Dear design office,

We maintain road banks, dams and flood dykes. Today two people work the steep parts with hand-held cutters, and we want them off the slope. Please design a radio-controlled tracked slope mower. We expect to take 200 a year.

It should be petrol-electric, with a 16 PS engine, 24 V electrics and an 800 mm cut. It has to work on banks of up to 45 degrees, both straight up and across. On long runs we need at least 2,000 m² an hour. The cutting height must be adjustable from the transmitter, at least from 30 to 180 mm. A filling of fuel should last two hours.

Our banks are often wet and must not be rutted, so please keep the mean ground pressure below 12 kPa. Expect stones, hidden stumps, dust, rain and long wet grass. Crews clean the machines with a hose and repair them in a small workshop with ordinary spanners.

The machine travels on a light trailer. It may be at most 1.55 m long and 1.45 m wide, and must weigh no more than 320 kg ready for work. It also has to pass under guard rails and low branches, so nothing on it may stand higher than 0.75 m at any cutting height.

Safety matters most to us. Blade tips must stay below the 96.5 m/s allowed for mowers. The operator must be able to stand up to 150 m away. If the radio link is lost, or someone presses a stop button on the machine, it must stop and hold itself on the slope, and the blades must stand still within three seconds.

Please tell us plainly where a target can't be met.

Kind regards,
Head of Plant, Bank and Dyke Maintenance

## Design

**What a 45 degree bank asks**

I budget 250 kg, but the pieces add up to about 283 kg dry, an estimate until one is weighed. I size with the higher figure. With fuel it is 289 kg, and the pull up the bank is 289 × 9.81 × sin 45° = 2.0 kN. The sprocket moves ten 72 mm links a turn, an effective radius of 115 mm, so each side needs 115 N m, or about 125 with rolling losses.

For stones and drops I let one roller carry half the machine with a shock factor of 2, which is 2.8 kN.

**Engine on the deck, cutter on its shaft**

The engine could stand on the frame and drive the cutter by belt, but that belt would have to follow 180 mm of deck travel. An electric cutter motor would need about 7 kW, or 300 A at 24 V. So the vertical-shaft engine stands on the moving deck and turns the cutter directly. A short belt drives a 28 V, 70 A alternator on the same deck.

The price is speed. The blade corners run on a radius of 400 mm, so the governor is sealed at 2250 rpm, which gives 94 m/s. There the engine yields about 10 PS, not 16. A reduction to the cutter would free the rest, but would add a second belt and a bearing spindle under the deck.

**Tracks and what carries them**

Two 180 mm steel-corded rubber tracks lie on four rollers a side, 825 mm from first to last. Mean pressure is 2.84 kN / (2 × 0.18 × 0.825 m²) = 9.6 kPa. Tracks 120 mm wide would give 14 kPa and fail.

Each track beam is a folded 4 mm channel, 154 mm wide. With 2.8 kN in the middle of the 821 mm between its legs, bending gives 46 MPa at its shallowest section. The legs stand 66 mm inboard of the track's middle, so the load twists the beam as well, which is to be tested. A closed tube would be stiffer, but the rollers need a fork, and the channel already is one. Leaning legs of 40 × 2.5 mm square tube join the beams to the upper frame and leave room for a 910 mm deck between the tracks.

Rollers and idlers turn on sealed 6204 bearings. One bearing of each pair locates the wheel and the other floats. An M16 screw draws the idler back 40 mm to release the track, and can go 25 mm forward as the track stretches.

**Driving and holding the tracks**

A 1 kW brushless motor gives 3.2 N m at 3000 rpm. Through a 40:1 worm reducer at an assumed 72% efficiency, that makes 92 N m at 75 rpm, with 184 N m at peak. The motors' continuous torque therefore ends at about 30 degrees, and 45 degrees is a short overload. At full output the two motors already draw more than the alternator's 1.96 kW, and the batteries make up the difference, so larger motors would gain no speed on long runs. A spring-applied brake on each motor is to hold the slope, so that holding doesn't depend on the worm's friction.

The sprocket overhangs its 6205 bearing by 32.5 mm. Driving forward at peak, the track's two runs together pull with 3.1 kN, 1.6 of it drive and an assumed 1.5 pretension. That is 101 N m of bending in a 25 mm C45 shaft. A saddle on the track beam backs the bearing housing, so that the drive bay's side plate needn't take the pull.

Where the track runs onto the sprocket it could draw a hand in. The bay's side plate covers most of the inner side. On the outer side a 3 mm aluminium guard is bolted to the track beam. It stays 8 mm clear of the track round the sprocket, and more ahead of it, where a stone may lift the track.

**Lifting 830 N without racking it**

Four corner actuators would need to be synchronised. I use one actuator a side. It pushes a bar that joins two bell cranks, and their links lift the deck. An 80 mm stroke gives cuts from 20 to 200 mm in 16 s. The ratio peaks near 2.5, so each actuator needs 830 × 2.5 / 2 = 1.0 kN of its 3 kN. The self-locking lead screws hold the height.

Two 20 mm posts guide the deck in self-aligning balls, which carry side load but no moment and so can't cock. The links lean, so they also push the deck rearward. With the nose up a 45 degree bank at the lowest cut, this adds about half to the deck's downhill pull: each post takes 830 × sin 45° / 2 × 1.52 = 446 N at 234 mm, or 133 MPa. The actuators have no position feedback, so one side may lead until the limit switches even them.

**Blades that give way to stones**

Rigid blades would pass a stump's blow into the crankshaft. Two swing blades of 450 HB wear steel fold back instead. Each pulls 0.40 kg × 0.333 m × (236 rad/s)² = 7.4 kN. A stepped bush seated in the carrier takes this in shear, and the bolt only clamps. The blade tips run 6 mm above the skirts' edge. Cuttings leave through two openings at the rear, under rubber flaps.

**Fuel on a side slope**

The flat steel tank holds 8.5 litres. Across a 45 degree bank the fuel would leave the outlet dry, so two baffles with check valves form a sump there. It keeps (175 + 25) / 2 × 150 × 60 mm³ = 0.9 litres and fills again at each turn.

With the nose up such a bank, an outlet in the tank's front wall would strand 1.7 litres and end the run after 1.9 hours. So a 6 mm pipe draws the fuel from the middle of the sump's floor. It runs inside the tank, since the cross member lies underneath.

**Making 200 a year**

This volume doesn't repay press tools or castings. Frame and deck are laser-cut, folded or sawn steel, welded in jigs and powder-coated. Hubs, axles and shafts are turned. The roller rims are spun, which needs only a former. The control box is aluminium, because it stands high and behind the last roller, where weight costs climbing angle. Engine, alternator, tracks, reducers, motors, actuators, bearings and radio are bought.

**Leads, stopping and cooling**

Two 12 V batteries make the 24 V supply, and a third starts the engine. Leads from the deck pass two clips and hang in an arch long enough for the full lift; the fuel hose hangs in a loop. The antenna sits outside the metal lid. The stop button or loss of radio drops the main contactor, which sets the track brakes and stops the lift. It also earths the ignition, shuts the fuel and sets a spring brake on the alternator. That brake's 8 N m becomes about 16 N m at the crankshaft through the belt. Filtered fans blow down past motors and reducers, and the air leaves by slots in the rear cover. A jet could enter there, so three hoods, open below, cover the slots. Their folds still leave a 5 mm gap at each upper corner. Each outer hood leaves the air 194 × 25 = 4,850 mm², little more than half of what its slots give, so the cooling is to be tested.

**Building and repairing it**

The welded frame first receives reducers, motors, shafts and wheels. The finished deck comes in from below, then guides, cranks and actuators are fitted. The tracks are levered on with the idlers drawn back, and the sprocket guards are bolted on. Batteries, box, tank, lid and bumper follow. A motor lifts out through an opening in the box floor, and the belt is tensioned from above with the alternator's hood off.

**Check against the brief**

- Size: met. It is 1.42 m long (limit 1.55) and 1.30 m wide (limit 1.45). The highest points are the guide posts' nuts, at 668 mm with the deck right up, under 750.
- Mass: about 290 kg with fuel, under 320 kg; to be confirmed by weighing, with the next steps' motors and brake.
- Cut width and height: met, at 800 mm and 20 to 200 mm (asked: 30 to 180).
- Electrics: met, with 24 V for drive, lift and control. Only the engine's starter and fuel solenoid run on 12 V.
- Engine: missed. It is a 16 PS engine that gives 10 PS at its sealed speed, and the alternator takes part of that. At full charge the blades are left with under 7.4 − 1.96 = 5.4 kW. If trials in long wet grass show this too weak, the cutter needs its reduction.
- Climbing 45 degrees: missed as a general rating. With a full tank the parked machine tips back at about 47 degrees at a cut of 100 mm and 44 with the deck right up, and pulling away can cost about three more. It climbs 45 only with the deck low, and in short spells.
- Working across 45 degrees: with the deck right up and the mass centre at an estimated 270 mm, it tips at about atan(624/270) = 67 degrees. Grip on wet grass and the engine's oil supply at that angle are to be tested. Grip must reach tan 45° = 1.0, or the lugs need spikes. The engine's maker must clear oil and carburettor for 45 degrees each way, or another engine is needed.
- Area: 54 m/min × 0.8 m gives 2,590 m² an hour before overlap and turns. Met on gentle banks if overlap and turns take at most 22% and the blades keep pace. On steep ones the motors draw more than the alternator gives, so long runs there are to be timed. Straight up 45 degrees the alternator alone feeds only about half speed, and 27 m/min × 0.8 m gives 1,300 m² an hour, a miss.
- Ground pressure: 9.6 kPa, under 12, met.
- Fuel: about 2.3 hours on gentle ground at an estimated 3.5 litres an hour, to be tested. With the nose up a 45 degree bank, 40² / 2 × 515 mm³ = 0.4 litres stay below the sump's valves and 0.1 below its pipe, which leaves 8.0 / 3.5 = 2.3 hours, met at that estimate. Straight across such a bank, only about 0.7 litres of the sump can reach the pipe. That lasts about 12 minutes, so the machine must turn within some 650 m at full speed, and sooner where it mows slower.
- Tip speed: 94 m/s at 2250 rpm, under 96.5. A lagging blade's corner swings out to 403 mm and meets that limit at about 2,285 rpm. Whether the governor stays below isn't shown; its overshoot is to be measured and the seal set to suit.
- Blade stop: about 2.5 s estimated with the engine's drag, to be tested. The radio's fail-safe delay must fit into the 0.5 s left.
- Stones and stumps: the blades' blow and thrown stones are to be tested.
- Radio range and holding on the slope: to be tested. Each brake needs at least 115 / 40 = 2.9 N m, which its order must state.
- Rain, dust and hosing: to be tested. The hoods over the rear cover's slots are open below and have gaps at their upper corners, so no jet should be aimed up into them or at those corners. The fans' inlets have only IP54 mats, which stop splashes but no jet.
- Ordinary spanners: partly met. The covers come off with an 8 mm spanner, but the blade bolts, centre bolt and lift pins need hexagon keys as well.

Other weak spots remain. An alternator with a spring brake is no stock unit and must be built up. It stops the blades through a single belt; if that breaks, only the engine's drag is left. A hand can still reach the sprockets from ahead of their guards, and on the inner side from below the drive bay. The tracks run outside the cut, so one of them flattens grass that the next pass must lift.

Next steps, not yet in the model that follows; all of them hold up its release:

1. Move the batteries, and more if needed, to the front until the parked machine stands to 45 + 3 = 48 degrees, tank full and deck right up. Then test a hard stop while backing down.
2. Let the blades' spring brake act on the crankshaft itself, with 16 N m.
3. Fit motors and drivers for a continuous 125 / (40 × 0.72) = 4.3 N m; at half speed the alternator can feed them. The reducers' rating, the cables and the room for longer motors under the lid are to be worked out with them.
4. Ask the buyer whether 10 PS will do without the cutter's reduction, 1,300 m² an hour will do straight up 45 degrees, runs across 45 degrees stay under 12 minutes, and hexagon keys may stay for blades and lift pins.
5. Carry the tops of the rear cover's hoods out over their side walls, and those walls up to them, to close the gaps at the upper corners. Shield the fans' inlets from jets too.
6. Carry the sprocket guards forward and close the inner side below the drive bay, so that no hand reaches the sprockets.

design.py (build123d, millimetres) builds the pieces and their assembly, and ends with product, the parts list, where each made piece names the folder of its shop programs. Its other words: bodies: what moves as one, the first standing still; joins: how the copies of a body hold; joints: a tree, each at 0 in the pose drawn; stops: copies that meet at the end of a range; loops: pins that close a linkage; couples: gears, screws, belts and cables; cables: drawn only; order: each copy with the way it comes from, and how far; show: about six seconds of the product at work; yearly: how many are made in a year; spec: the ratings, loads, sizes and flows of such a product; drives: what moves each axis; tools: tool points with their payload. Part 1 of 4:

FILE: design.py
"""Radio-controlled tracked slope mower, 800 mm cut, 16 PS petrol-electric.

x runs to the rear, y to the machine's right, z up. The crankshaft stands at x = y = 0.
Sizes across the machine are given for one side; the left side is -y.
"""

from math import acos, asin, atan2, cos, degrees, hypot, radians, sin, sqrt, tan

from build123d import *


LEFT, RIGHT = SIDES = (-1, 1)
LEAD, PRESS, TAP_DEPTH, CENTRE_HOLE = 0.5, 0.016, 26, 4  # lead-in of bores and shafts, interference of bearing seats, blind threads, lathe centres
EDGE_BREAK = 0.3  # cut edges that a hand meets, on pieces too long for the tumbler: broken with a flap wheel before coating

# Rubber track 180 x 72 x 40
TRACK_Y, TRACK_W, LINKS = 560, 180, 40
CARCASS, CORD, LUG_H = 16, 9, 14  # CORD: from the inner face to the steel cords
HORN_Y, HORN_W, HORN_H = 15, 13, 20
WINDOW_L, WINDOW_W = 34, 16

# Wheels
WHEEL_T = 12
SPROCKET_X, SPROCKET_Z, SPROCKET_R, TEETH, TOOTH_H = 590, 195, 105.5, 10, 14
SPROCKET_PCD, SPROCKET_BOLTS = 74, 5
ROLLER_FRONT, ROLLER_PITCH, ROLLER_D = -390, 275, 130
ROLLER_XS = [ROLLER_FRONT + k * ROLLER_PITCH for k in range(4)]
ROLLER_Z = CARCASS + LUG_H + ROLLER_D / 2
CARRIER_X, CARRIER_Z, CARRIER_D = 20, 236, 106
IDLER_X, IDLER_D = -503, 176
RIM_Y, RIM_W, RIM_T, RIM_R = 28, 36, 3, 4
HUB_D, HUB_BORE, HUB_SEAT, ROLLER_L, IDLER_L = 55, 42, 53, 132, 80
BEARING_6204, BEARING_6205 = (20, 47, 14), (25, 52, 15)
AXLE_D, SPACER_D, SPACER_BORE, SPACER_L, AXLE_SHIM, END_FLOAT = 26, 28, 20.2, 6, 1, 0.5
RIM_HOLE, IDLER_COLLAR = HUB_SEAT + 0.3, (-WHEEL_T / 2 - 8, -WHEEL_T / 2)
AXLE_SEATS = [BEARING_6204[2] + SPACER_L + s * END_FLOAT for s in (-1, 1)]  # of the locating bearing and the floating one
FLOAT_SPACER_L = SPACER_L - END_FLOAT
ROLLER_END, IDLER_END = ROLLER_L / 2 + SPACER_L, IDLER_L / 2 + SPACER_L

# Track beam and tensioner
BEAM_T, BEAM_TOP, BEAM_FRONT, BEAM_REAR = 4, 168, -392, 480
BEAM_IN = ROLLER_END + AXLE_SHIM
LOBE_R, SCALLOP_H, FLANGE_CORNER_R = 32, 28, 10
SLIDE, SLIDE_WALL, SLIDE_R, SLIDE_L, SLEEVE, SLEEVE_WALL, SLEEVE_L = 40, 3, 5, 180, 45, 2, 202
IDLER_Z = BEAM_TOP + SLEEVE / 2
FORK_T, FORK_R, FORK_H, FORK_L, FORK_LAP, FORK_CRANK, FORK_IN = 8, 10, 40, 94, 24, (30, 66), IDLER_END + AXLE_SHIM
TENSION, TENSION_NUT_T, TENSION_END_T = 40, 20, 6
SLIDE_X = IDLER_X + FORK_L
SLEEVE_X = SLIDE_X + FORK_LAP + TENSION
SLEEVE_END = SLEEVE_X + SLEEVE_L
STAND_T, STAND_W = 6, 70
SADDLE_Y, SADDLE_T, SADDLE_H, SADDLE_FOOT = 532, 6, 46, 90

# Upper frame
TUBE, TUBE_WALL, TUBE_R, MITRE, CAP_T = 40, 2.5, 4, 22.5, 4
RAIL_Y, RAIL_Z, FRONT_X, CORNER = 380, 378, -520, 110
RAIL_X, RAIL_OUT, RAIL_TOP = FRONT_X + CORNER, RAIL_Y + TUBE / 2, RAIL_Z + TUBE / 2
BOX_X = 478
CRUSH_D, CRUSH_WALL, CRUSH_HOLE = 16, 3.5, 16.25  # sleeves where bolts pass through the rails
LEG_XS, LEG_LEAN, LEG_Z = (-363, BOX_X - TUBE / 2), 30, 335
LEG_FOOT, LEG_FOOT_Y, KNEE_L, LEG_CAP_H = (54, 60, 8), 494, 58, 24
LEG_L = (LEG_Z - BEAM_TOP - LEG_FOOT[2]) / cos(radians(LEG_LEAN))

# Drive bay and control box, measured from the front face and the underside of each
BAY_Z, BAY_H, BAY_T, BAY_LIP, PLATE_Y, PLATE_T = 115, 335, 2, 34, 458, 4
BOX_Z, BOX_H, BOX_D, BOX_T, END_T, BOX_R = BAY_Z + BAY_H, 180, 242.5, 1.5, 2, 2
BOX_Y = PLATE_Y + PLATE_T
LID_FLAT, LID_BACK, LID_LIP, LID_EAVE = 147, 62, 28, 4
SEAL_W, SEAL_T, SEAL_GAP = 10, 4, 2.7  # the box ends squeeze the lid's foam by a third
BOX_BOLTS = [(20, y) for y in (-300, 0, 300)]
BACK_YS, BACK_LOW, BACK_HIGH, LID_LOW = (-420, -140, 140, 420), 19, 15, 43
LID_SCREW_Y, LID_SCREW_Z = 412, 163
FAN_AT, FAN, FAN_T, FAN_PITCH = (82, 88), 92, 25, 82.5
MAT_T, VENT, VENT_PITCH, VENT_AT = 8, (56, 6), (64, 14), (350, 104)  # the fans' filters, and the air's way out past each reducer
VENT_TOPS = [(-VENT_AT[0], VENT_AT[1] + 4 * VENT_PITCH[1]), (0, BAY_H - BAY_LIP), (VENT_AT[0], VENT_AT[1] + 4 * VENT_PITCH[1])]  # the uppermost slots of each group
VENT_HOOD, HOOD_RISE = (25, 97, 141), 11  # depth, half the width and height inside; its top over the uppermost slots
LEAD_Y, LEAD_Z = 438, 112  # glands of the actuator leads
LOOM_Y, LOOM_Z, LOOM_PITCH, FLOOR_HOLE = 225, 182, 30, (196, -22)
LOOM_YS = [LOOM_Y + (k - 2.5) * LOOM_PITCH for k in range(6)]
GLAND_HOLE, GLAND_H, GROMMET = 16.3, 25, 34
PANEL_YS, PANEL_DOWN, PANEL_HOLE = (0, -215, 215), 95, 22.3  # stop button, key switch, antenna

# Fuel tank, measured from the box front and the top of the cross member
TANK_Z, TANK_H, TANK_D, TANK_Y, TANK_T = RAIL_Z - TUBE / 2, 214, 63, 335, 1.2
NECK_AT, NECK_D, NECK_HOLE, NECK_SPIGOT, NECK_BORE, NECK_H = (-35, -280), 42, 38, 37.8, 34, 24
TAP_Y, TAP_Z, TAP_L, TAP_SEAL, OUTLET_D, OUTLET_HOLE, OUTLET_L = -125, 15, 26, 1, 20, 14.2, 14
SUMP_W, BAFFLE_H, VALVE_AT, VALVE_SPIGOT = 150, 175, (-TANK_D / 2, 16), 12
BAFFLE_YS = [TAP_Y + s * SUMP_W / 2 for s in SIDES]
PIPE_D, PIPE_BORE, PIPE_SEAT, PIPE_R, PIPE_GAP = 6, 4, 6, 9, 3  # the sump's pipe starts 6 behind the tank's front and ends 3 above the floor
TANK_BOLTS = [(LID_SCREW_Y, 147), (350, 64)]
DIAMONDS, DIAMOND_Z, DIAMOND_H = [(-110, 70), (0, 56), (110, 70)], 115, 2

# Track drive
REDUCER_CENTRES, REDUCER_W, REDUCER_HUB, REDUCER_PCD, REDUCER_SPIGOT, REDUCER_TOP, RATIO = 63, 103, 112, 95, 80, 95, 40
MOTOR, MOTOR_PITCH, MOTOR_FLANGE, MOTOR_L, BRAKE_D, BRAKE_L = 110, 92, 12, 150, 96, 48
HOUSING_D, HOUSING_BORE, HOUSING_FLANGE_D, HOUSING_FLANGE_T, HOUSING_L, PILOT_H = 72, 46, 118, 10, 88, 3
HOUSING_Y = PLATE_Y - HOUSING_FLANGE_T
REDUCER_Y = HOUSING_Y - REDUCER_W / 2
WORM_X = SPROCKET_X + REDUCER_CENTRES
SHAFT_D, SHAFT_TAP, COLLAR_D, KEY_W, KEY_H, KEY_SEAT, KEYWAY_TO, KEY_LS = 25, 24, 32, 8, 7, 4, 15.8, (63, 36)
SHAFT_Y, COLLAR_Y, SEAT_Y, SHAFT_END = REDUCER_Y - REDUCER_HUB / 2 + 2, REDUCER_Y + REDUCER_HUB / 2, HOUSING_Y + HOUSING_L - 16, 576
DRIVE_HUB_Y, DRIVE_HUB_END, DRIVE_HUB_D, FLANGE_D, FLANGE_T = SEAT_Y + BEARING_6205[2], SHAFT_END + 2, 46, 98, 10
KEY_YS = (REDUCER_Y, 555)
END_WASHER_D, END_WASHER_T = 38, 5
SHIELD_Y, SHIELD_T, SHIELD_GAP, SHIELD_BOLTS = TRACK_Y + BEAM_IN + BEAM_T, 3, 8, [(408, 148), (464, 148)]  # the sprocket's guard, on the track beam's outer flange

# Deck, measured from the middle of its top face
DECK_Z, DECK_T, DECK_Y, DECK_R, DECK_C = 180, 4, 455, 600, 132
SKIRT_T, SKIRT_H, APRON_H = 3, 82, 40
DECK_ARC = degrees(asin((DECK_Y - SKIRT_T) / DECK_R))
FLAPS, FLAP_BOLTS, FLAP_STEP, FLAP_T, FLAP_GAP, FLAP_Z, STRIP_T, STRIP_H = 4, 4, 6, 4, 4, -26, 2, 24
DISCHARGE_AT, DISCHARGE_ARC = 33, 21  # two openings in the rear skirt, to each side of its middle
RIB_X, RIB_Y, RIB_T, RIB_H = 118, 106, 4, 30  # under the deck, round the engine
BEARER_W, BEARER_L, BEARER_T, PTO_HOLE = 46, 260, 10, 52
CUT_LOW, CUT_NOW, CUT_HIGH = 20, 100, 200
POST_X, POST_Y, POST_D, POST_L, CAP_D, CAP_H = -15, 323, 20, 350, 32, 14
FOOT_L, FOOT_W, FOOT_T, FOOT_PITCH, POST_SEAT, SOCKET_D, SOCKET_L = 220, 50, 8, 176, POST_D + 0.05, 32, 44
FOOT_SLOT = 6  # each post finds its guide before its foot is bolted down
GUIDE_L, GUIDE_T, GUIDE_H, GUIDE_PITCH, GUIDE_EAR, GUIDE_BOSS, GUIDE_BALL = 88, 10, 20, 64, 12, 42, 32
STAY_X, STAY_T, STAY_W, STAY_H, CLIP_D, CLIP_T, CLIP_W, CLIP_REACH = 225, 6, 40, 87, 20, 2, 15, 20  # holds the leads to the frame

# Lift
CRANK_XS, LINK_T, PIN_D, BUSH_D, BUSH_FLANGE, BUSH_PRESS = (-245, 245), 8, 12, 16, 1.5, 0.04
SHORT_ARM, SHORT_ANGLE, LONG_ARM, LONG_ANGLE, LINK_L, LINK_ANGLE, LINK_W = 90, 102, 150, -29, 150, 42, 30
STUD_HOLE, STUD_JOURNAL, STUD_L, STUD_RELIEF = 10.2, 13, 29, (7.7, 2.4)
BOSS_D, BOSS_HOLE, BOSS_L, BOSS_Y = 24, 24.25, 50, RAIL_OUT + 1
CRANK_Y = BOSS_Y + BUSH_FLANGE
BAR, BAR_WALL, BAR_END = 25, 3, 20
BAR_Y = RAIL_OUT - BAR / 2
EAR_T, EAR_ALONG, EAR_H, SHIM_T = 4, 279, 82, 1.5
ANCHOR_X, ANCHOR_Z, TAIL_W, TAIL_PLAY = 410, 556, 16, 2
ANCHOR_GAP = TAIL_W + TAIL_PLAY  # the welded plates stand up to 1 off, and the actuator's tail still swings free
CRANK_PIN_L, EYE_PIN_L, TAIL_PIN_L = 60, 35, 30  # each shoulder is 0.5 to 1 longer than what it passes through, so that the nut seats on it
RETRACT, EXTEND = 38, 42

# Engine, measured from its mounting face on the bearers; alternator and cutter, from the deck's top face
ENGINE_RPM = 2250  # the blade tips run at 94 m/s, under the 96.5 that a mower may; the engine gives 10 of its 16 PS there
ENGINE_PCD, PTO_D, PTO_L, PTO_SHOULDER, PTO_KEY, PTO_KEYWAY_TO = 254, 25.4, 80, 12, 6.35, 16.1  # ride-on mower pattern
SHROUD_R, SHROUD_LOW, SHROUD_TOP, SHROUD_NOSE, SHROUD_WALL = 162, 172, 298, -262, 3
RING_D, SCREEN_D, RING_TOP = 248, 212, 316
BORE_Z, HEAD_X = 112, -250
AIR_X, AIR_Y, AIR_Z, AIR_SIZE = -112, -162, 135, (212, 84, 108)
SILENCER_AT = (-205, 140, 72)
ALTERNATOR_X, ALTERNATOR_D, ALTERNATOR_H, ALTERNATOR_PITCH, BELT_SLOT = 288, 130, 125, 160, 24
ALTERNATOR_EAR, CUTTER_BRAKE, JACK_X, JACK_Z, JACK_T = 16, (105, 43), 190, 18, 8
BELT_Z, BELT_W, BELT_H, GROOVE_H, GROOVE_ANGLE, PULLEY_D, SMALL_PULLEY_D, PULLEY_W = -20, 9.7, 8, 11, 38, 129, 67, 16  # SPZ groove
PAN_XS, PAN_Y, PAN_Z, PAN_T, PAN_FOOT = (-120, 355), 70, -DECK_T - RIB_H, 1.5, 26  # the belt's guard
HOOD_X, HOOD_L, HOOD_Y, HOOD_H, HOOD_FOOT, HOOD_T = 196, 180, 108, 168, 24, 1.5
CUT_D, BLADE_R, BLADE_T, BLADE_W, BLADE_ROOT, BEVEL, LAND = 800, 270, 6, 74, 26, 30, 0.5
BLADE_L, BLADE_BEND, BLADE_DROOP, BLADE_BEND_R = CUT_D / 2 - BLADE_R - 2, 42, 5, 20
BLADE_Z, CUTTER_T, CUTTER_PCD, LIGHTENING_PCD, LIGHTENING_D = CUT_NOW - DECK_Z, 8, 74, 76, 22
BLADE_BUSH_D, BLADE_BUSH_HEAD, BLADE_BUSH_T, BLADE_BUSH_BORE, BLADE_SEAT = 24, 38, 5, 12.2, 18
PULLEY_TOP, HUB_TOP, HUB_END, SKID_T, SKID_BORE = BEARER_T - PTO_SHOULDER, -36, BEARER_T - PTO_L - 1, 8, 11.5
ROOT_Z = BLADE_Z + (BLADE_L - BLADE_BEND) * tan(radians(BLADE_DROOP))  # the blades' tips are the lowest that turns, 6 above the skirts' edge
CUTTER_Z = ROOT_Z + BLADE_T + 0.5

# Bumper
BUMPER_X, BUMPER_Z, BUMPER_D, BUMPER_WALL, BUMPER_Y, BUMPER_END, BUMPER_R, BUMPER_SWEEP = -657, 360, 32, 2, 498, 170, 80, 45
GUARD_Y, GUARD_L, GUARD_ANGLE, GUARD_T, GUARD_LIP = 318, 124, 50, 2, 18
BRACKET_Y, BRACKET_T, PAD_T, PAD_YS, PAD_L = 262, 5, 8, (192, 228), 96

# Electrics
BATTERY, BATTERY_YS = (181, 77, 167), (-77, 0, 77)
STRAP_W, STRAP_T, STRAP_FOOT, FOAM_L, FOAM_T, FOAM_SET, STOP, STOP_T, STOP_L = 50, 2, 28, 150, 10, 7, 20, 3, 210
BATTERY_X, STRAP_Y, STRAP_H = BAY_T + FOAM_SET + BATTERY[0] / 2, 1.5 * BATTERY[1] + FOAM_SET, BATTERY[2] + FOAM_SET  # takes cases that are 2 off in any size
SOLENOID_AT, CONTACTOR_AT, FUSE_AT, RECEIVER_AT, FOOT_SCREWS = (150, 215), (196, 90), (196, -90), (60, 112), 70
CONTROL_FUSE_AT, CHARGE_FUSE_AT = (196, -190), (90, 215)
DRIVER_AT, DRIVER_PITCH = (95, 235), (70, 138)
BOARD_AT, BOARD, BOARD_R, BOARD_Z = (92, -30), (100, 200, 1.6), 3, 10
BOARD_SCREWS = [(i * (BOARD[0] / 2 - 5), j * (BOARD[1] / 2 - 5)) for i in (-1, 1) for j in (-1, 0, 1)]
TRANSMITTER_X = 518

# Fasteners: across flats, bolt head, nut, thin nut, lock nut
HEXAGON = {6: (10, 4, 5.2, 3.2, 7), 8: (13, 5.3, 6.8, 4, 9.2), 10: (16, 6.4, 8.4, 5, 11.4), 12: (18, 7.5, 10.8, 6, 14.4)}
PITCH = {3: 0.5, 5: 0.8, 6: 1, 8: 1.25, 10: 1.5, 12: 1.75, 16: 2}
CLEAR = {3: 3.2, 5: 5.5, 6: 6.6, 8: 9, 10: 11, 12: 13}
CLINCH = {4: (5.4, 7.9, 2), 5: (6.4, 8.7, 2), 6: (8.7, 11, 4)}  # hole, body, height
SUNK_12, SUNK_UNF = (12, 26.88, 90), (11.1, 21.4, 82)  # countersunk heads, ISO 10642 and ASME B18.3: shank, head, angle
STANDOFF_D, WASHER_8, WASHER_10, WASHER_12, SPRING_WASHER = 4.2, 1.6, 2, 2.5, 2.2

UP, DOWN, FORE, AFT, TO_LEFT, TO_RIGHT = (0, 0, 1), (0, 0, -1), (-1, 0, 0), (1, 0, 0), (0, -1, 0), (0, 1, 0)
ON_BASE = (Align.CENTER, Align.CENTER, Align.MIN)
UPRIGHT = Rot(90, 0, 0)  # stands a flat piece on edge, along the machine


def polar(r, angle):
    return Vector(r * cos(radians(angle)), r * sin(radians(angle)))


def facing(way, *points):
    """Places at these points whose z axis points that way."""
    x_dir = (0, 1, 0) if abs(way[0]) > 0.5 else (1, 0, 0)
    return [Location(Plane(Vector(p), x_dir=x_dir, z_dir=way)) for p in points]


def grid(centre, pitch, z=0):
    return [(centre[0] + i * pitch[0] / 2, centre[1] + j * pitch[1] / 2, z) for i in (-1, 1) for j in (-1, 1)]


def beside(centre, z):
    """The two screws of a small electric part."""
    return [(centre[0], centre[1] + s * FOOT_SCREWS / 2, z) for s in SIDES]


SHORT_END, LONG_END = polar(SHORT_ARM, SHORT_ANGLE), polar(LONG_ARM, LONG_ANGLE)
LINK_END = LONG_END - polar(LINK_L, LINK_ANGLE)
LUG_Z = RAIL_Z + LINK_END.Y
BAR_X, BAR_Z = CRANK_XS[0] + SHORT_END.X, RAIL_Z + SHORT_END.Y
EYE_X, EYE_Z = BAR_X + EAR_ALONG, BAR_Z + EAR_H
ACTUATOR_L = hypot(EYE_X - ANCHOR_X, EYE_Z - ANCHOR_Z)
PUSH = Vector(EYE_X - ANCHOR_X, 0, EYE_Z - ANCHOR_Z).normalized()
FLAP_HOLES = [(k - (FLAP_BOLTS - 1) / 2) * FLAP_STEP for k in range(FLAP_BOLTS)]
FRONT_FLAPS, REAR_FLAPS = [(k - (FLAPS - 1) / 2) * FLAP_BOLTS * FLAP_STEP for k in range(FLAPS)], [s * DISCHARGE_AT for s in SIDES]
FLAP_ANGLES, REAR_ANGLES = ([flap + hole for flap in flaps for hole in FLAP_HOLES] for flaps in (FRONT_FLAPS, REAR_FLAPS))
HOOD_BOLTS = grid((HOOD_X + HOOD_L / 2, 0), (130, 2 * HOOD_Y + HOOD_FOOT + 4))
PAN_BOLTS = grid((sum(PAN_XS) / 2, 0), (PAN_XS[1] - PAN_XS[0] + PAN_FOOT + 4, 60))
FOOT_BOLTS, POST_BOLTS = grid((POST_X, 0), (FOOT_PITCH, 2 * POST_Y)), [(POST_X, s * POST_Y, 0) for s in SIDES]
ENGINE_BOLTS = [tuple(polar(ENGINE_PCD / 2, 45 + 90 * k)) for k in range(4)]
ALTERNATOR_BOLTS = [(ALTERNATOR_X, s * ALTERNATOR_PITCH / 2, 0) for s in SIDES]
STRAP_BOLTS = [(BATTERY_X, s * (STRAP_Y + STRAP_FOOT - 10), BAY_T) for s in SIDES]
DRIVER_SCREWS = [p for s in SIDES for p in grid((DRIVER_AT[0], s * DRIVER_AT[1]), DRIVER_PITCH, BOX_T)]
BOX_SCREWS = DRIVER_SCREWS + [p for at in (CONTACTOR_AT, FUSE_AT, CONTROL_FUSE_AT, RECEIVER_AT) for p in beside(at, BOX_T)]
BAY_SCREWS = beside(SOLENOID_AT, BAY_T) + beside(CHARGE_FUSE_AT, BAY_T)
STANDOFFS = [(BOARD_AT[0] + x, BOARD_AT[1] + y, 0) for x, y in BOARD_SCREWS]
SLOPE = Vector(BOX_D + BOX_T - LID_FLAT, 0, LID_BACK - BOX_H).normalized()
PANEL_OUT = (-SLOPE.Z, 0, SLOPE.X)
PANEL = facing(PANEL_OUT, *[Vector(LID_FLAT, y, BOX_H) + SLOPE * PANEL_DOWN for y in PANEL_YS])


# ---------------------------------------------------------------- sketches that several pieces use

def corner_at(sketch, point):
    return sketch.vertices().sort_by_distance(tuple(Vector(point)))[0]


def half_section(*corners):
    """Half section of a turned piece: (r, z), or (r, z, chamfer)."""
    with BuildSketch(Plane.XZ) as section:
        Polygon(*[c[:2] for c in corners], align=None)
        for c in corners:
            if len(c) > 2:
                chamfer(corner_at(section, c[:2]), c[2])
    return section.sketch


def tapped(d, z, way, depth):
    """Corners of a blind tapped hole that enters at z and runs that way, from its mouth to the drill's point."""
    core, drilled = (d - PITCH[d]) / 2, depth + 4 * PITCH[d]
    return [(d / 2, z), (d / 2, z + way * depth), (core, z + way * depth), (core, z + way * drilled), (0, z + way * (drilled + core * tan(radians(20))))]


def countersink(head, bore, z):
    """Corners of the seat of a countersunk head that enters from below at z, from the bore to the mouth."""
    _, across, angle = head
    return [(bore / 2, z + (across - bore) / 2 / tan(radians(angle / 2))), (across / 2, z)]


def folded(points, t, r, plane):
    """Section of a folded sheet: the points run along one face, and the metal lies to their left."""
    near = [Vector(p) for p in points]
    lefts = [(b - a).normalized().rotate(Axis.Z, 90) for a, b in zip(near, near[1:])]
    turns = list(zip(lefts[:1] + lefts, lefts + lefts[-1:]))
    far = [p + (a + b) * (t / (1 + a.dot(b))) for p, (a, b) in zip(near, turns)]
    with BuildSketch(plane) as section:
        Polygon(*[(p.X, p.Y) for p in near + far[::-1]], align=None)
        for p, q, (a, b) in list(zip(near, far, turns))[1:-1]:
            inside, outside = (q, p) if a.cross(b).Z > 0 else (p, q)
            fillet(corner_at(section, outside), r + t)
            fillet(corner_at(section, inside), r)
    return section.sketch


def dressed(blank, t):
    """A sheet t thick with its outline and windows broken on both faces. Holes that a head or a nut covers stay as cut."""
    with BuildPart() as piece:
        add(blank)
        covered = {edge for face in piece.faces() for wire in face.inner_wires() if wire.length < 4 * PANEL_HOLE for edge in wire.edges()}
        normals = {edge: [] for edge in piece.edges()}
        for face in piece.faces():
            for edge in face.edges():
                normals[edge].append(face.normal_at(edge @ 0.5))
        chamfer([edge for edge, sides in normals.items() if sides[0].get_angle(sides[-1]) > 60 and abs(edge.length - t) > 0.02 and edge not in covered], EDGE_BREAK)
    return piece.part


def wrap(wheels, offset=0):
    """Arcs (centre, radius, start, sweep) of a band round wheels (x, y, r) that are listed anticlockwise."""
    leave = [degrees(atan2(y1 - y0, x1 - x0) - acos((r0 - r1) / hypot(x1 - x0, y1 - y0))) for (x0, y0, r0), (x1, y1, r1) in zip(wheels, wheels[1:] + wheels[:1])]
    return [(Vector(x, y), r + offset, leave[k - 1], (leave[k] - leave[k - 1]) % 360) for k, (x, y, r) in enumerate(wheels)]


def round_wheels(wheels, offset=0):
    """The outline that a band takes round the wheels."""
    arcs = wrap(wheels, offset)
    with BuildSketch() as outline:
        with BuildLine():
            for (centre, r, start, sweep_), (then, r1, start1, _) in zip(arcs, arcs[1:] + arcs[:1]):
                ThreePointArc(*[centre + polar(r, start + k * sweep_ / 2) for k in range(3)])
                Line(centre + polar(r, start + sweep_), then + polar(r1, start1))
        make_face()
    return outline.sketch


def square_tube(size, wall, r):
    with BuildSketch(Plane.YZ) as section:
        RectangleRounded(size, size, r)
        RectangleRounded(size - 2 * wall, size - 2 * wall, r - wall, mode=Mode.SUBTRACT)
    return section.sketch


def mitred_tube(length, start, end, size=TUBE, wall=TUBE_WALL, r=TUBE_R):
    """Square tube along x from 0 to length, its ends mitred about z."""
    with BuildPart() as tube:
        extrude(square_tube(size, wall, r).moved(Pos(-size, 0, 0)), length + 2 * size)
        split(bisect_by=Plane((0, 0, 0), z_dir=polar(1, -start)))
        split(bisect_by=Plane((length, 0, 0), z_dir=-polar(1, -end)))
    return tube.part


def arc_band(r, t, half_angle):
    """Section of a strip rolled to the inner radius r, about the origin and astride +x."""
    with BuildSketch() as section:
        with BuildLine():
            inner = ThreePointArc(polar(r, -half_angle), (r, 0), polar(r, half_angle))
            outer = ThreePointArc(polar(r + t, -half_angle), (r + t, 0), polar(r + t, half_angle))
            Line(inner @ 0, outer @ 0)
            Line(inner @ 1, outer @ 1)
        make_face()
    return section.sketch


def radial(r, angles, z):
    """Places on a rolled strip whose z axis points outward and whose y axis points up."""
    return [Location(Plane(polar(r, a) + Vector(0, 0, z), x_dir=polar(1, a + 90), z_dir=polar(1, a))) for a in angles]


def keyway(w, to):
    with BuildSketch() as section:
        Rectangle(to, w, align=(Align.MIN, Align.CENTER))
    return section.sketch


# ---------------------------------------------------------------- welded frame

def make_side_rail():
    with BuildPart() as rail:
        add(mitred_tube(BOX_X - RAIL_X, MITRE, 0))
        with Locations(*facing(TO_RIGHT, *[(x - RAIL_X, 0, 0) for x in CRANK_XS])):
            Hole(BOSS_HOLE / 2, TUBE)
        with Locations(*facing(TO_RIGHT, *[(POST_X + s * GUIDE_PITCH / 2 - RAIL_X, 0, 0) for s in SIDES])):
            Hole(CRUSH_HOLE / 2, TUBE)
    return rail.part


def make_corner_rail():
    return mitred_tube(hypot(CORNER, CORNER), MITRE, -MITRE)


def make_front_rail():
    with BuildPart() as rail:
        add(mitred_tube(2 * (RAIL_Y - CORNER), MITRE, -MITRE))
        with Locations(*facing(TO_RIGHT, *[(RAIL_Y - CORNER + s * y, 0, 0) for s in SIDES for y in PAD_YS])):
            Hole(CRUSH_HOLE / 2, TUBE)
    return rail.part


def make_rail_sleeve():
    """Keeps a bolt from crushing the rail"""
    with BuildPart() as sleeve:
        with BuildSketch():
            Circle(CRUSH_D / 2)
            Circle(CRUSH_D / 2 - CRUSH_WALL, mode=Mode.SUBTRACT)
        extrude(amount=-TUBE)
    return sleeve.part


def make_cross_member():
    return mitred_tube(2 * RAIL_OUT, 0, 0)


def make_leg():
    """The steep cut lies against the rail and the knee or cross member under it, the flat one on its foot."""
    return mitred_tube(LEG_L, 90 - LEG_LEAN, -LEG_LEAN)


def make_leg_knee():
    """Hangs under the rail and takes the whole mouth of the front leg; it drains at its open end"""
    return mitred_tube(KNEE_L, 0, -LEG_LEAN)


def make_leg_foot():
    """Lies on the track beam and gives the leg a land for its weld all round"""
    with BuildPart() as foot:
        with BuildSketch():
            RectangleRounded(*LEG_FOOT[:2], 4)
        extrude(amount=LEG_FOOT[2])
    return foot.part


def make_leg_cap():
    """Closes the rear leg's mouth under the cross member"""
    with BuildPart() as cap:
        with BuildSketch():
            RectangleRounded(TUBE, LEG_CAP_H, 3)
        extrude(amount=CAP_T / 2, both=True)
    return cap.part


def make_pivot_boss():
    """Runs through the rail, is welded to its inner face and then reamed for the crank's pin."""
    with BuildPart() as boss:
        r = BOSS_D / 2
        revolve(half_section((0, -BOSS_L), (r, -BOSS_L, 1), (r, 0, LEAD), (0, 0)), Axis.Z)
        Hole(PIN_D / 2)
    return boss.part


def make_anchor_plate():
    """Two of these stand on each rail and hold the actuator's tail."""
    with BuildPart() as plate:
        foot = RAIL_TOP - ANCHOR_Z
        with BuildSketch():
            with BuildLine():
                crown = CenterArc((0, 0), 17, 0, 160)
                Polyline(crown @ 1, (-76, foot), (17, foot), crown @ 0)
            make_face()
            Circle(PIN_D / 2 + 0.15, mode=Mode.SUBTRACT)
        extrude(amount=EAR_T / 2, both=True)
    return plate.part


def track_beam_blank():
    """A channel over the road rollers; its flanges come down in a lobe at each axle."""
    half, low = BEAM_IN + BEAM_T, ROLLER_Z - BEAM_TOP
    with BuildPart() as beam:
        section = folded([(half, low - 2 * LOBE_R), (half, 0), (-half, 0), (-half, low - 2 * LOBE_R)], BEAM_T, BEAM_T, Plane.YZ)
        extrude(section, BEAM_REAR + 10, both=True)
        with BuildSketch(Plane.XZ) as flange:
            with BuildLine():
                starts, ends = [140, 235, 235, 235], [305, 305, 305, 325]
                lobes = [CenterArc((x, low), LOBE_R, a, b - a) for x, a, b in zip(ROLLER_XS, starts, ends)]
                for a, b in zip(lobes, lobes[1:]):
                    ThreePointArc(a @ 1, (((a @ 1).X + (b @ 0).X) / 2, low - LOBE_R + SCALLOP_H), b @ 0)
                Polyline(lobes[-1] @ 1, (BEAM_REAR, low + 10), (BEAM_REAR, 5), (BEAM_FRONT, 5), (BEAM_FRONT, -28), lobes[0] @ 0)
            make_face()
            fillet(flange.vertices().filter_by_position(Axis.Y, low - LOBE_R, 0), FLANGE_CORNER_R)
            with Locations(*[(x, z - BEAM_TOP) for x, z in SHIELD_BOLTS]):  # in both flanges, so that one beam serves both sides
                Circle(CLINCH[6][0] / 2, mode=Mode.SUBTRACT)
            with Locations(*[(x, low) for x in ROLLER_XS]):
                Circle(CLEAR[12] / 2, mode=Mode.SUBTRACT)
        extrude(amount=TRACK_W, both=True, mode=Mode.INTERSECT)
        with BuildSketch(), Locations((BEAM_FRONT, 0), (BEAM_REAR, 0)):  # room for idler and sprocket
            SlotOverall(64, 24)
        extrude(amount=-BEAM_T, mode=Mode.SUBTRACT)
    return beam.part


def make_track_beam():
    return dressed(track_beam_blank(), BEAM_T)


def make_carrier_stand():
    """An angle on the track beam; the carrier roller's axle stands out from it"""
    high = CARRIER_Z - BEAM_TOP
    with BuildPart() as stand:
        extrude(folded([(-STAND_T, high + 30), (-STAND_T, 0), (46, 0)], STAND_T, 8, Plane.YZ), STAND_W / 2, both=True)
        with BuildSketch(Plane.XZ):
            with BuildLine():
                crown = CenterArc((0, high), 22, 15, 150)
                Polyline(crown @ 1, (-STAND_W / 2, 36), (-STAND_W / 2, -1), (STAND_W / 2, -1), (STAND_W / 2, 36), crown @ 0)
            make_face()
            with Locations((0, high)):
                Circle(CLEAR[12] / 2, mode=Mode.SUBTRACT)
        extrude(amount=60, both=True, mode=Mode.INTERSECT)
    return stand.part


def make_axle_saddle():
    """Welded to the track beam against a mandrel, after the legs, it takes the track's pull off the axle housing beside the bearing.
    It lies between the reducer's bolts, so that a socket passes it"""
    end, foot, half = BEAM_REAR - SPROCKET_X, BEAM_TOP - SPROCKET_Z, SADDLE_H / 2
    with BuildPart() as saddle:
        with BuildSketch():
            Polygon((-20, -half), (-20, half), (end - 10, half), (end - SADDLE_FOOT, foot + 14), (end - SADDLE_FOOT, foot), (end + 4, foot), (-60, -half), align=None)
            Circle(HOUSING_D / 2, mode=Mode.SUBTRACT)
        extrude(amount=SADDLE_T / 2, both=True)
    return saddle.part


def make_tension_sleeve():
    return mitred_tube(SLEEVE_L, 0, 0, SLEEVE, SLEEVE_WALL)


def make_tension_end():
    with BuildPart() as plate:
        with BuildSketch():
            RectangleRounded(SLEEVE - 2, SLEEVE - 2, 3)
            Circle(8.2, mode=Mode.SUBTRACT)
        extrude(amount=TENSION_END_T)
    return plate.part


def make_bay_tray():
    """Front wall and floor of the drive bay, with a flange for the box and a lip for the rear cover."""
    with BuildPart() as tray:
        extrude(folded([(BAY_LIP, BAY_H), (0, BAY_H), (0, 0), (BOX_D, 0), (BOX_D, BAY_LIP)], BAY_T, BOX_R, Plane.XZ), PLATE_Y, both=True)
        with Locations(*[(u, y, BAY_H) for u, y in BOX_BOLTS], *STRAP_BOLTS):
            Hole(CLINCH[6][0] / 2, 2 * BAY_T)
        with Locations(*facing(AFT, *[(0, s * TANK_BOLTS[1][0], TANK_Z + TANK_BOLTS[1][1] - BAY_Z) for s in SIDES])):
            Hole(CLINCH[6][0] / 2, 2 * BAY_T)
        with Locations(*facing(AFT, *[(BOX_D, y, BACK_LOW) for y in BACK_YS])):
            Hole(CLINCH[5][0] / 2, 2 * BAY_T)
        with Locations(*facing(AFT, *[(0, y, LOOM_Z) for y in LOOM_YS])):
            Hole(GLAND_HOLE / 2, 2 * BAY_T)
        with Locations(*BAY_SCREWS):
            Hole(CLINCH[4][0] / 2, 2 * BAY_T)
        with Locations(*[(40, s * 290, 0) for s in SIDES]):  # drains
            Hole(5, 2 * BAY_T)
    return tray.part


def make_drive_plate():
    with BuildPart() as plate:
        with BuildSketch() as outline:
            Rectangle(BOX_D, BAY_H, align=Align.MIN)
            fillet(outline.vertices().group_by(Axis.Y)[0], BOX_R + BAY_T)
            with Locations((SPROCKET_X - BOX_X, SPROCKET_Z - BAY_Z)):
                Circle(HOUSING_D / 2 + 0.15, mode=Mode.SUBTRACT)
                with PolarLocations(REDUCER_PCD / 2, 4, 45):
                    Circle(CLEAR[8] / 2, mode=Mode.SUBTRACT)
        extrude(amount=PLATE_T / 2, both=True)
    return plate.part


def make_battery_stop():
    """Steel angle on the bay floor"""
    with BuildPart() as angle:
        with BuildSketch(Plane.XZ):
            Polygon((0, 0), (STOP, 0), (STOP, STOP_T), (STOP_T, STOP_T), (STOP_T, STOP), (0, STOP), align=None)
        extrude(amount=STOP_L / 2, both=True)
    return angle.part


# ---------------------------------------------------------------- bumper, drawn about the tube's middle

GUARD_UP, GUARD_OUT = polar(1, GUARD_ANGLE), polar(1, GUARD_ANGLE + 90)
GUARD_FOOT = GUARD_OUT * (BUMPER_D / 2)
GUARD_TOP = GUARD_FOOT + GUARD_UP * GUARD_L
PAD_X = FRONT_X - TUBE / 2 - PAD_T
BUMPER_TIPS = [Vector(0, s * BUMPER_Y) + polar(BUMPER_END, s * (90 - BUMPER_SWEEP)) for s in SIDES]


def make_bumper_tube():
    with BuildPart() as tube:
        with BuildLine() as path:
            FilletPolyline(BUMPER_TIPS[0], (0, -BUMPER_Y), (0, BUMPER_Y), BUMPER_TIPS[1], radius=BUMPER_R)
        with BuildSketch(Plane(path.wire() @ 0, z_dir=path.wire() % 0)):
            Circle(BUMPER_D / 2)
            Circle(BUMPER_D / 2 - BUMPER_WALL, mode=Mode.SUBTRACT)
        sweep(path=path.wire())
    return tube.part


def guard_plate_blank():
    with BuildPart() as plate:
        extrude(folded([GUARD_FOOT - GUARD_UP * 3, GUARD_TOP, GUARD_TOP + polar(GUARD_LIP, GUARD_ANGLE - 90)], GUARD_T, BOX_R, Plane.XZ), GUARD_Y, both=True)
        fillet([edge for edge in plate.edges() if abs(edge.length - GUARD_T) < 0.01], 6)
    return plate.part


def make_guard_plate():
    return dressed(guard_plate_blank(), GUARD_T)


def make_bumper_bracket():
    back, rail = PAD_X - BUMPER_X, RAIL_Z - BUMPER_Z
    with BuildPart() as bracket:
        with BuildSketch():
            Polygon((0, -12), (back - 20, -12), (back, rail - TUBE / 2), (back, rail + TUBE / 2), tuple(GUARD_TOP - GUARD_UP * 22)[:2], tuple(GUARD_FOOT + GUARD_UP * 16)[:2], (2, 8), align=None)
            Circle(BUMPER_D / 2, mode=Mode.SUBTRACT)
        extrude(amount=BRACKET_T / 2, both=True)
    return bracket.part


def make_bumper_pad():
    """Welded to the bracket and bolted to the front rail; drawn about its outer bolt."""
    with BuildPart() as pad:
        with BuildSketch():
            with Locations((BRACKET_Y + 8 - PAD_YS[1] - PAD_L / 2, 0)):
                RectangleRounded(PAD_L, TUBE + 4, 4)
            with Locations(*[(y - PAD_YS[1], 0) for y in PAD_YS]):
                Circle(4, mode=Mode.SUBTRACT)
        extrude(amount=PAD_T / 2, both=True)
    return pad.part


# ---------------------------------------------------------------- rollers, idlers and tensioners

def wheel_hub(length, shoulder):
    """Tube with a seat for a 6204 bearing at each end, turned down beyond the shoulders for rim or disc."""
    half, seat, deep, r, step = length / 2, (BEARING_6204[1] - PRESS) / 2, length / 2 - BEARING_6204[2], HUB_D / 2, HUB_SEAT / 2
    low, high = shoulder
    outside = [(step, -half, LEAD), (step, low), (r, low), (r, high), (step, high), (step, half, LEAD)]
    inside = [(seat, half, LEAD), (seat, deep), (HUB_BORE / 2, deep), (HUB_BORE / 2, -deep), (seat, -deep), (seat, -half, LEAD)]
    with BuildPart() as hub:
        revolve(half_section(*outside, *inside), Axis.Z)
    return hub.part


def make_roller_hub():
    return wheel_hub(ROLLER_L, (-RIM_Y, RIM_Y))


def make_idler_hub():
    return wheel_hub(IDLER_L, IDLER_COLLAR)


def spun_rim(d):
    with BuildPart() as rim:
        revolve(folded([(RIM_HOLE / 2, 0), (d / 2, 0), (d / 2, RIM_W)], RIM_T, RIM_R, Plane.XZ), Axis.Z)
    return rim.part


def make_roller_rim():
    return spun_rim(ROLLER_D)


def make_carrier_rim():
    return spun_rim(CARRIER_D)


def fixed_axle(hub_length):
    """At -z the bolt clamps spacer and inner ring to the shoulder, and the axle ends short of them.
    At +z the bolt seats on the axle's own end, and the inner ring floats between the shoulder and a shorter spacer."""
    deep, r = hub_length / 2 - BEARING_6204[2], BEARING_6204[0] / 2
    low, high = -deep, deep - END_FLOAT
    start, end = low - AXLE_SEATS[0], high + AXLE_SEATS[1]
    with BuildPart() as axle:
        outside = [(r, start, LEAD), (r, low), (AXLE_D / 2, low), (AXLE_D / 2, high), (r, high), (r, end, LEAD)]
        revolve(half_section(*tapped(12, start, 1, TAP_DEPTH)[::-1], *outside, *tapped(12, end, -1, TAP_DEPTH)), Axis.Z)
    return axle.part


def make_roller_axle():
    return fixed_axle(ROLLER_L)


def make_idler_axle():
    return fixed_axle(IDLER_L)


def bearing_spacer(d, length):
    with BuildPart() as spacer:
        bore, r = SPACER_BORE / 2, d / 2
        revolve(half_section((bore, 0), (r, 0), (r, length, 0.3), (bore, length)), Axis.Z)
    return spacer.part


def make_axle_spacer():
    return bearing_spacer(SPACER_D, SPACER_L)


def make_float_spacer():
    """Backs the floating bearing, so that the track's side thrust can't draw the hub off the locating one."""
    return bearing_spacer(AXLE_D, FLOAT_SPACER_L)


def make_idler_disc():
    with BuildPart() as disc:
        with BuildSketch():
            Circle(IDLER_D / 2)
            Circle(RIM_HOLE / 2, mode=Mode.SUBTRACT)
            with PolarLocations(58, 7):
                Circle(17, mode=Mode.SUBTRACT)
        extrude(amount=WHEEL_T / 2, both=True)
    return disc.part


def make_fork_cheek():
    """Two of these, cranked, are welded to the slide and carry the idler; drawn about its axle."""
    with BuildPart() as cheek:
        line = [(-FORK_H, FORK_IN), (FORK_CRANK[0], FORK_IN), (FORK_CRANK[1], SLIDE / 2), (FORK_L + FORK_LAP, SLIDE / 2)]
        extrude(folded(line, FORK_T, FORK_R, Plane.XY), FORK_H / 2, both=True)
        with BuildSketch(Plane.XZ):
            Circle(FORK_H / 2)
            Rectangle(2 * FORK_L, FORK_H, align=(Align.MIN, Align.CENTER))
            Circle(CLEAR[12] / 2, mode=Mode.SUBTRACT)
        extrude(amount=2 * FORK_IN, both=True, mode=Mode.INTERSECT)
    return cheek.part


def make_tension_slide():
    return mitred_tube(SLIDE_L, 0, 0, SLIDE, SLIDE_WALL, SLIDE_R)


def make_tension_nut():
    """Plugs the slide's rear end, tapped M16 after welding"""
    with BuildPart() as nut:
        with BuildSketch():
            RectangleRounded(SLIDE - 2 * SLIDE_WALL - 0.2, SLIDE - 2 * SLIDE_WALL - 0.2, 3)
            Circle(8, mode=Mode.SUBTRACT)
        extrude(amount=TENSION_NUT_T)
    return nut.part


SCREW_L, SCREW_THREAD, SCREW_COLLAR, SCREW_COLLAR_D, SCREW_JOURNAL, SCREW_TAIL, RELIEF_D, RELIEF_W = 132, 120, 6, 28, TENSION_END_T - 0.4, 28, 9.4, 2.8


def make_tension_screw():
    """M16 toward the slide, a thrust collar, a journal in the end plate and an M12 tail.
    Its two nuts, backed off and jammed, turn it; drawn up, they clamp the collar to the plate"""
    journal, collar = SCREW_JOURNAL, SCREW_COLLAR_D / 2
    with BuildPart() as screw:
        revolve(half_section((0, CENTRE_HOLE * cos(radians(30)) - SCREW_L), (CENTRE_HOLE / 2, -SCREW_L), (8, -SCREW_L, 1.5), (8, -SCREW_COLLAR), (collar, -SCREW_COLLAR, LEAD), (collar, 0, LEAD), (8, 0), (8, journal, 0.3),
                             (RELIEF_D / 2, journal), (RELIEF_D / 2, journal + RELIEF_W), (6, journal + RELIEF_W), (6, SCREW_TAIL, 1.2), (0, SCREW_TAIL)), Axis.Z)
    return screw.part


TRACK_WHEELS = [(SPROCKET_X, SPROCKET_Z, SPROCKET_R), (IDLER_X, IDLER_Z, IDLER_D / 2), (ROLLER_XS[0], ROLLER_Z, ROLLER_D / 2), (ROLLER_XS[-1], ROLLER_Z, ROLLER_D / 2)]


def track_places(shift):
    """A place on the cord line at each link, from the sprocket's rearmost tooth on: x points outward."""
    arcs, runs = wrap(TRACK_WHEELS, CORD), []
    for (centre, r, start, sweep_), (then, r1, start1, _) in zip(arcs, arcs[1:] + arcs[:1]):
        gap = (then + polar(r1, start1) - centre - polar(r, start + sweep_)).length
        runs.append((centre, r, start, r * radians(sweep_), gap))
    loop, places = sum(run[3] + run[4] for run in runs), []
    for k in range(LINKS):
        s = (runs[0][1] * radians(-runs[0][2] % 360) + (k + shift) * loop / LINKS) % loop
        for centre, r, start, bent, gap in runs:
            if s <= bent + gap:
                angle = start + degrees(min(s, bent) / r)
                places.append(Location(centre + polar(r, angle) + polar(max(s - bent, 0), angle + 90), angle))
                break
            s -= bent + gap
    return places


def make_track():
    """Steel-corded rubber track: staggered lugs outside, guide horns inside, a window for each sprocket tooth."""
    edge, top = TRACK_W / 2 - 1, CARCASS - CORD + LUG_H
    with BuildPart() as lug:
        with BuildSketch(Plane.YZ.offset(-3)):
            half = [(25, 9), (25, 32), (17, 42), (17, 60), (23, 70), (23, edge)]
            Polygon(*half, *[(-a, b) for a, b in half[::-1]], align=None)
        extrude(amount=top + 3, taper=12)
        split(bisect_by=Plane((top, 0, edge - 14), z_dir=(-1, 0, -1)))
    with BuildPart() as horn:
        with BuildSketch():
            Polygon((0, -15), (0, 15), (-CORD - HORN_H, 6), (-CORD - HORN_H, -6), align=None)
        extrude(amount=HORN_W / 2, both=True)
    with BuildPart() as track:
        with BuildSketch(Plane.XY.offset(-TRACK_W / 2)):
            add(round_wheels(TRACK_WHEELS, CARCASS))
            add(round_wheels(TRACK_WHEELS), mode=Mode.SUBTRACT)
        extrude(amount=TRACK_W)
        with Locations(*track_places(0)):
            Box(2 * CARCASS, WINDOW_L, WINDOW_W, mode=Mode.SUBTRACT)
        lugs = [place * lug.part for place in track_places(0.25)] + [place * Rot(180, 0, 0) * lug.part for place in track_places(0.75)]
        lugs = [one.split(Plane.ZX) if one.bounding_box().min.Y < -0.01 else one for one in lugs]  # the floor flattens their corners
        add(lugs + [place * Pos(0, 0, s * HORN_Y) * horn.part for place in track_places(0.5) for s in SIDES])
    return track.part


# ---------------------------------------------------------------- track drive

def make_sprocket():
    with BuildPart() as sprocket:
        with BuildSketch() as outline:
            Circle(SPROCKET_R)
            with PolarLocations(SPROCKET_R, TEETH):
                Polygon((-5, -WINDOW_L / 2 + 0.2), (2, -WINDOW_L / 2 + 0.2), (TOOTH_H, -8), (TOOTH_H, 8), (2, WINDOW_L / 2 - 0.2), (-5, WINDOW_L / 2 - 0.2), align=None)
            Circle(DRIVE_HUB_D / 2 + 0.15, mode=Mode.SUBTRACT)
            with PolarLocations(SPROCKET_PCD / 2, SPROCKET_BOLTS):
                Circle(CLEAR[8] / 2, mode=Mode.SUBTRACT)
            for k in range(SPROCKET_BOLTS):
                SlotArc(Edge.make_circle(72, start_angle=22 + 72 * k, end_angle=50 + 72 * k), 36, mode=Mode.SUBTRACT)
        extrude(amount=WHEEL_T / 2, both=True)
    return sprocket.part


def make_sprocket_hub():
    """Its nose clamps the bearing's inner ring; keyway to DIN 6885 for a 25 shaft."""
    length, face = DRIVE_HUB_END - DRIVE_HUB_Y, TRACK_Y - WHEEL_T / 2 - DRIVE_HUB_Y
    bore, r, flange = SHAFT_D / 2 + 0.01, DRIVE_HUB_D / 2, FLANGE_D / 2
    with BuildPart() as hub:
        revolve(half_section((bore, 0, LEAD), (17.5, 0), (17.5, 3), (r, 3, LEAD), (r, face - FLANGE_T), (flange, face - FLANGE_T, LEAD), (flange, face, LEAD),
                             (r, face), (r, length, 1), (bore, length, LEAD)), Axis.Z)
        extrude(keyway(KEY_W, KEYWAY_TO), length, mode=Mode.SUBTRACT)
        with PolarLocations(SPROCKET_PCD / 2, SPROCKET_BOLTS):
            Hole(4, length)
    return hub.part


def make_drive_shaft():
    """Drawn from its inner end"""
    collar, seat, end, r = COLLAR_Y - SHAFT_Y, SEAT_Y - SHAFT_Y, SHAFT_END - SHAFT_Y, SHAFT_D / 2
    with BuildPart() as shaft:
        outside = [(r, 0, 1), (r, collar), (COLLAR_D / 2, collar, LEAD), (COLLAR_D / 2, seat, LEAD), (r, seat), (r, end, 1)]
        revolve(half_section(*tapped(10, 0, 1, SHAFT_TAP)[::-1], *outside, *tapped(10, end, -1, SHAFT_TAP)), Axis.Z)
        with BuildSketch(Plane.YZ.offset(r - KEY_SEAT)):
            for y, length in zip(KEY_YS, KEY_LS):
                with Locations((0, y - SHAFT_Y)):
                    SlotOverall(length, KEY_W, rotation=90)
        extrude(amount=KEY_H, mode=Mode.SUBTRACT)
    return shaft.part


def make_axle_housing():
    """Lies between reducer and drive plate, on the reducer's 80 spigot, and carries a 6205 bearing beside the sprocket"""
    seat, bore, r, flange = SEAT_Y - HOUSING_Y, (BEARING_6205[1] - PRESS) / 2, HOUSING_D / 2, HOUSING_FLANGE_D / 2
    with BuildPart() as housing:
        revolve(half_section((REDUCER_SPIGOT / 2 + 0.02, 0, LEAD), (flange, 0, LEAD), (flange, HOUSING_FLANGE_T, LEAD), (r, HOUSING_FLANGE_T), (r, HOUSING_L, 1),
                             (bore, HOUSING_L, LEAD), (bore, seat), (HOUSING_BORE / 2, seat), (HOUSING_BORE / 2, PILOT_H), (REDUCER_SPIGOT / 2 + 0.02, PILOT_H)), Axis.Z)
        with PolarLocations(REDUCER_PCD / 2, 4, 45):
            Hole(CLEAR[8] / 2, HOUSING_FLANGE_T)
    return housing.part


def make_sprocket_guard():
    """Covers the outer side where the track runs onto the sprocket, forward and in reverse; drawn about the sprocket's axis.
    Ahead of the sprocket it keeps further off the track, which a stone may lift there"""
    bolts = [(x - SPROCKET_X, z - SPROCKET_Z) for x, z in SHIELD_BOLTS]
    with BuildPart() as guard:
        with BuildSketch():
            add(round_wheels([(0, 0, SPROCKET_R - SHIELD_GAP), (-140, 55, 12), (*bolts[0], 12), (-90, -111, 10)]))
            with Locations(*bolts):
                Circle(CLEAR[6] / 2, mode=Mode.SUBTRACT)
        extrude(amount=SHIELD_T / 2, both=True)
    return guard.part


def make_end_washer():
    with BuildPart() as washer:
        with BuildSketch():
            Circle(END_WASHER_D / 2)
            Circle(5.75, mode=Mode.SUBTRACT)
        extrude(amount=END_WASHER_T)
    return washer.part


def parallel_key(length, w, h):
    """DIN 6885 A, along z, standing on x = 0."""
    with BuildPart() as key:
        with BuildSketch(Plane.YZ):
            SlotOverall(length, w, rotation=90)
        extrude(amount=h)
    return key.part

def make_reducer_case():
    """Size 63 worm reducer, about its output axis (y)"""
    half, side = REDUCER_W / 2, 72
    with BuildPart() as case:
        with BuildSketch(Plane.XZ):
            with Locations((15, 0)):
                RectangleRounded(174, 2 * side, 8)
        extrude(amount=half, both=True)
        with Locations(*[(15, y, 0) for y in range(-30, 31, 12)]):  # cooling fins
            Box(180, 8, 150, mode=Mode.SUBTRACT)
        with Locations((15, 0, 0)):
            Box(156, 80, 126)
        Cylinder(REDUCER_SPIGOT / 2, REDUCER_W + 5, rotation=(90, 0, 0))
        with Locations((REDUCER_CENTRES, 0, 60)):
            Cylinder(36, 24, align=ON_BASE)
        with BuildSketch(Plane.XY.offset(REDUCER_TOP)), Locations((REDUCER_CENTRES, 0)):
            RectangleRounded(MOTOR, MOTOR, 6)
        extrude(amount=-14)
        Cylinder(53, 34, rotation=(90, 0, 0), mode=Mode.SUBTRACT)
        Cylinder(20.05, 2 * REDUCER_W, rotation=(90, 0, 0), mode=Mode.SUBTRACT)
        with Locations((REDUCER_CENTRES, 0, 0)):
            add(revolved((0, -58.1), (15.05, -58.1), (15.05, -47.9), (10.55, -47.9), (10.55, 54), (15.05, 54), (15.05, REDUCER_TOP - 4), (40, REDUCER_TOP - 4), (40, REDUCER_TOP), (0, REDUCER_TOP)), mode=Mode.SUBTRACT)
        with Locations(*grid((REDUCER_CENTRES, 0), (MOTOR_PITCH, MOTOR_PITCH), REDUCER_TOP)):
            Hole(4, 14)
        with Locations(*facing(TO_RIGHT, *[(x, s * half, z) for s in SIDES for x, z, _ in REDUCER_BOLTS])):
            Hole(4, 14)
    return case.part


REDUCER_BOLTS = [tuple(polar(REDUCER_PCD / 2, 45 + 90 * k)) for k in range(4)]


def revolved(*corners):
    with BuildPart() as body:
        revolve(half_section(*corners), Axis.Z)
    return body.part


def make_worm_wheel():
    """Bronze rim on a hollow keyed hub."""
    with BuildPart() as wheel:
        Cylinder(20, REDUCER_HUB)
        Cylinder(52, 32)
        Hole(SHAFT_D / 2 + 0.01)
        extrude(keyway(KEY_W, KEYWAY_TO), REDUCER_HUB, both=True, mode=Mode.SUBTRACT)
    return wheel.part


def make_worm():
    """With a hollow 19 input."""
    with BuildPart() as worm:
        revolve(half_section((0, -58), (15, -58), (15, -48), (10.5, -48), (10.5, 54.1), (15, 54.1), (15, REDUCER_TOP - 5), (9.5, REDUCER_TOP - 5, LEAD), (9.5, 57), (0, 57)), Axis.Z)
        extrude(keyway(6, 12.3).moved(Pos(0, 0, 57)), 40, mode=Mode.SUBTRACT)
    return worm.part


MOTOR_GLANDS = [(-20, 0), (20, 0)]  # Hall sensors and brake; phases


def make_motor_case():
    """Frame 110 brushless motor with its brake cover, standing on its flange"""
    with BuildPart() as case:
        with BuildSketch():
            RectangleRounded(MOTOR, MOTOR, 6)
        extrude(amount=MOTOR_FLANGE)
        with BuildSketch() as section:
            Rectangle(MOTOR, MOTOR)
            chamfer(section.vertices(), 34)
            with PolarLocations(MOTOR / 2, 4), GridLocations(1, 9, 1, 4):
                Rectangle(8, 4, mode=Mode.SUBTRACT)
        extrude(amount=MOTOR_L)
        Cylinder(BRAKE_D / 2, MOTOR_L + BRAKE_L, align=ON_BASE)
        with Locations((0, 0, -3)):
            Cylinder(39.98, 3, align=ON_BASE)
        with Locations(*[(x, y, MOTOR_L + BRAKE_L) for x, y in MOTOR_GLANDS]):
            Cylinder(11, 12, align=ON_BASE)
        add(revolved((0, -3), (9.55, -3), (9.55, 24.9), (30.5, 24.9), (30.5, 125.1), (9.55, 125.1), (9.55, 160.1), (38, 160.1), (38, 166.5), (0, 166.5)), mode=Mode.SUBTRACT)
        with GridLocations(MOTOR_PITCH, MOTOR_PITCH, 2, 2):
            Hole(CLEAR[8] / 2, MOTOR_FLANGE)
    return case.part


def make_motor_rotor():
    """Keyed 19 shaft, magnet stack and brake disc."""
    with BuildPart() as rotor:
        revolve(half_section((0, -36), (9.5, -36, 1), (9.5, 25), (30, 25), (30, 125), (9.5, 125), (9.5, 160.3), (37, 160.3), (37, 166.3), (0, 166.3)), Axis.Z)
        extrude(keyway(6, 12).moved(Pos(0, 0, -34)), 28)
    return rotor.part


# ---------------------------------------------------------------- deck

DECK_SIDE = DECK_R * cos(radians(DECK_ARC)) - DECK_C  # half the length of the straight sides


def deck_plate_blank():
    with BuildPart() as deck:
        with BuildSketch():
            Rectangle(2 * DECK_R, 2 * DECK_Y)
            for s in SIDES:
                with Locations((s * DECK_C, 0)):
                    Circle(DECK_R, mode=Mode.INTERSECT)
            Circle(PTO_HOLE / 2, mode=Mode.SUBTRACT)
            with Locations((ALTERNATOR_X, 0)):  # slots to tension the belt
                SlotCenterToCenter(BELT_SLOT, SMALL_PULLEY_D + 7, mode=Mode.SUBTRACT)
                with GridLocations(1, ALTERNATOR_PITCH, 1, 2):
                    SlotCenterToCenter(BELT_SLOT, CLEAR[8], mode=Mode.SUBTRACT)
            for points, d in ((PAN_BOLTS + HOOD_BOLTS, CLINCH[6][0]), (ENGINE_BOLTS, CLEAR[10])):
                with Locations(*points):
                    Circle(d / 2, mode=Mode.SUBTRACT)
            for points, d in ((FOOT_BOLTS, 8), (POST_BOLTS, 12)):
                with Locations(*points):
                    SlotCenterToCenter(FOOT_SLOT, CLEAR[d], rotation=90, mode=Mode.SUBTRACT)
        extrude(amount=-DECK_T)
    return deck.part


def make_deck_plate():
    return dressed(deck_plate_blank(), DECK_T)


RIB_OUT = RIB_Y + RIB_T / 2
LONG_RIB_L, CROSS_RIB_L = 2 * (sqrt((DECK_R - SKIRT_T) ** 2 - RIB_OUT**2) - DECK_C), DECK_Y - SKIRT_T - RIB_OUT
BEARER_X = RIB_X + RIB_T / 2 - BEARER_W / 2


def deck_rib(length):
    with BuildPart() as rib:
        with BuildSketch():
            Rectangle(length, RIB_H, align=(Align.CENTER, Align.MAX))
        extrude(amount=RIB_T / 2, both=True)
    return rib.part


def make_long_rib():
    """From the front skirt to the rear one"""
    return dressed(deck_rib(LONG_RIB_L), RIB_T)


def make_cross_rib():
    """From a long rib to a side skirt, in line with an engine bearer"""
    return dressed(deck_rib(CROSS_RIB_L), RIB_T)
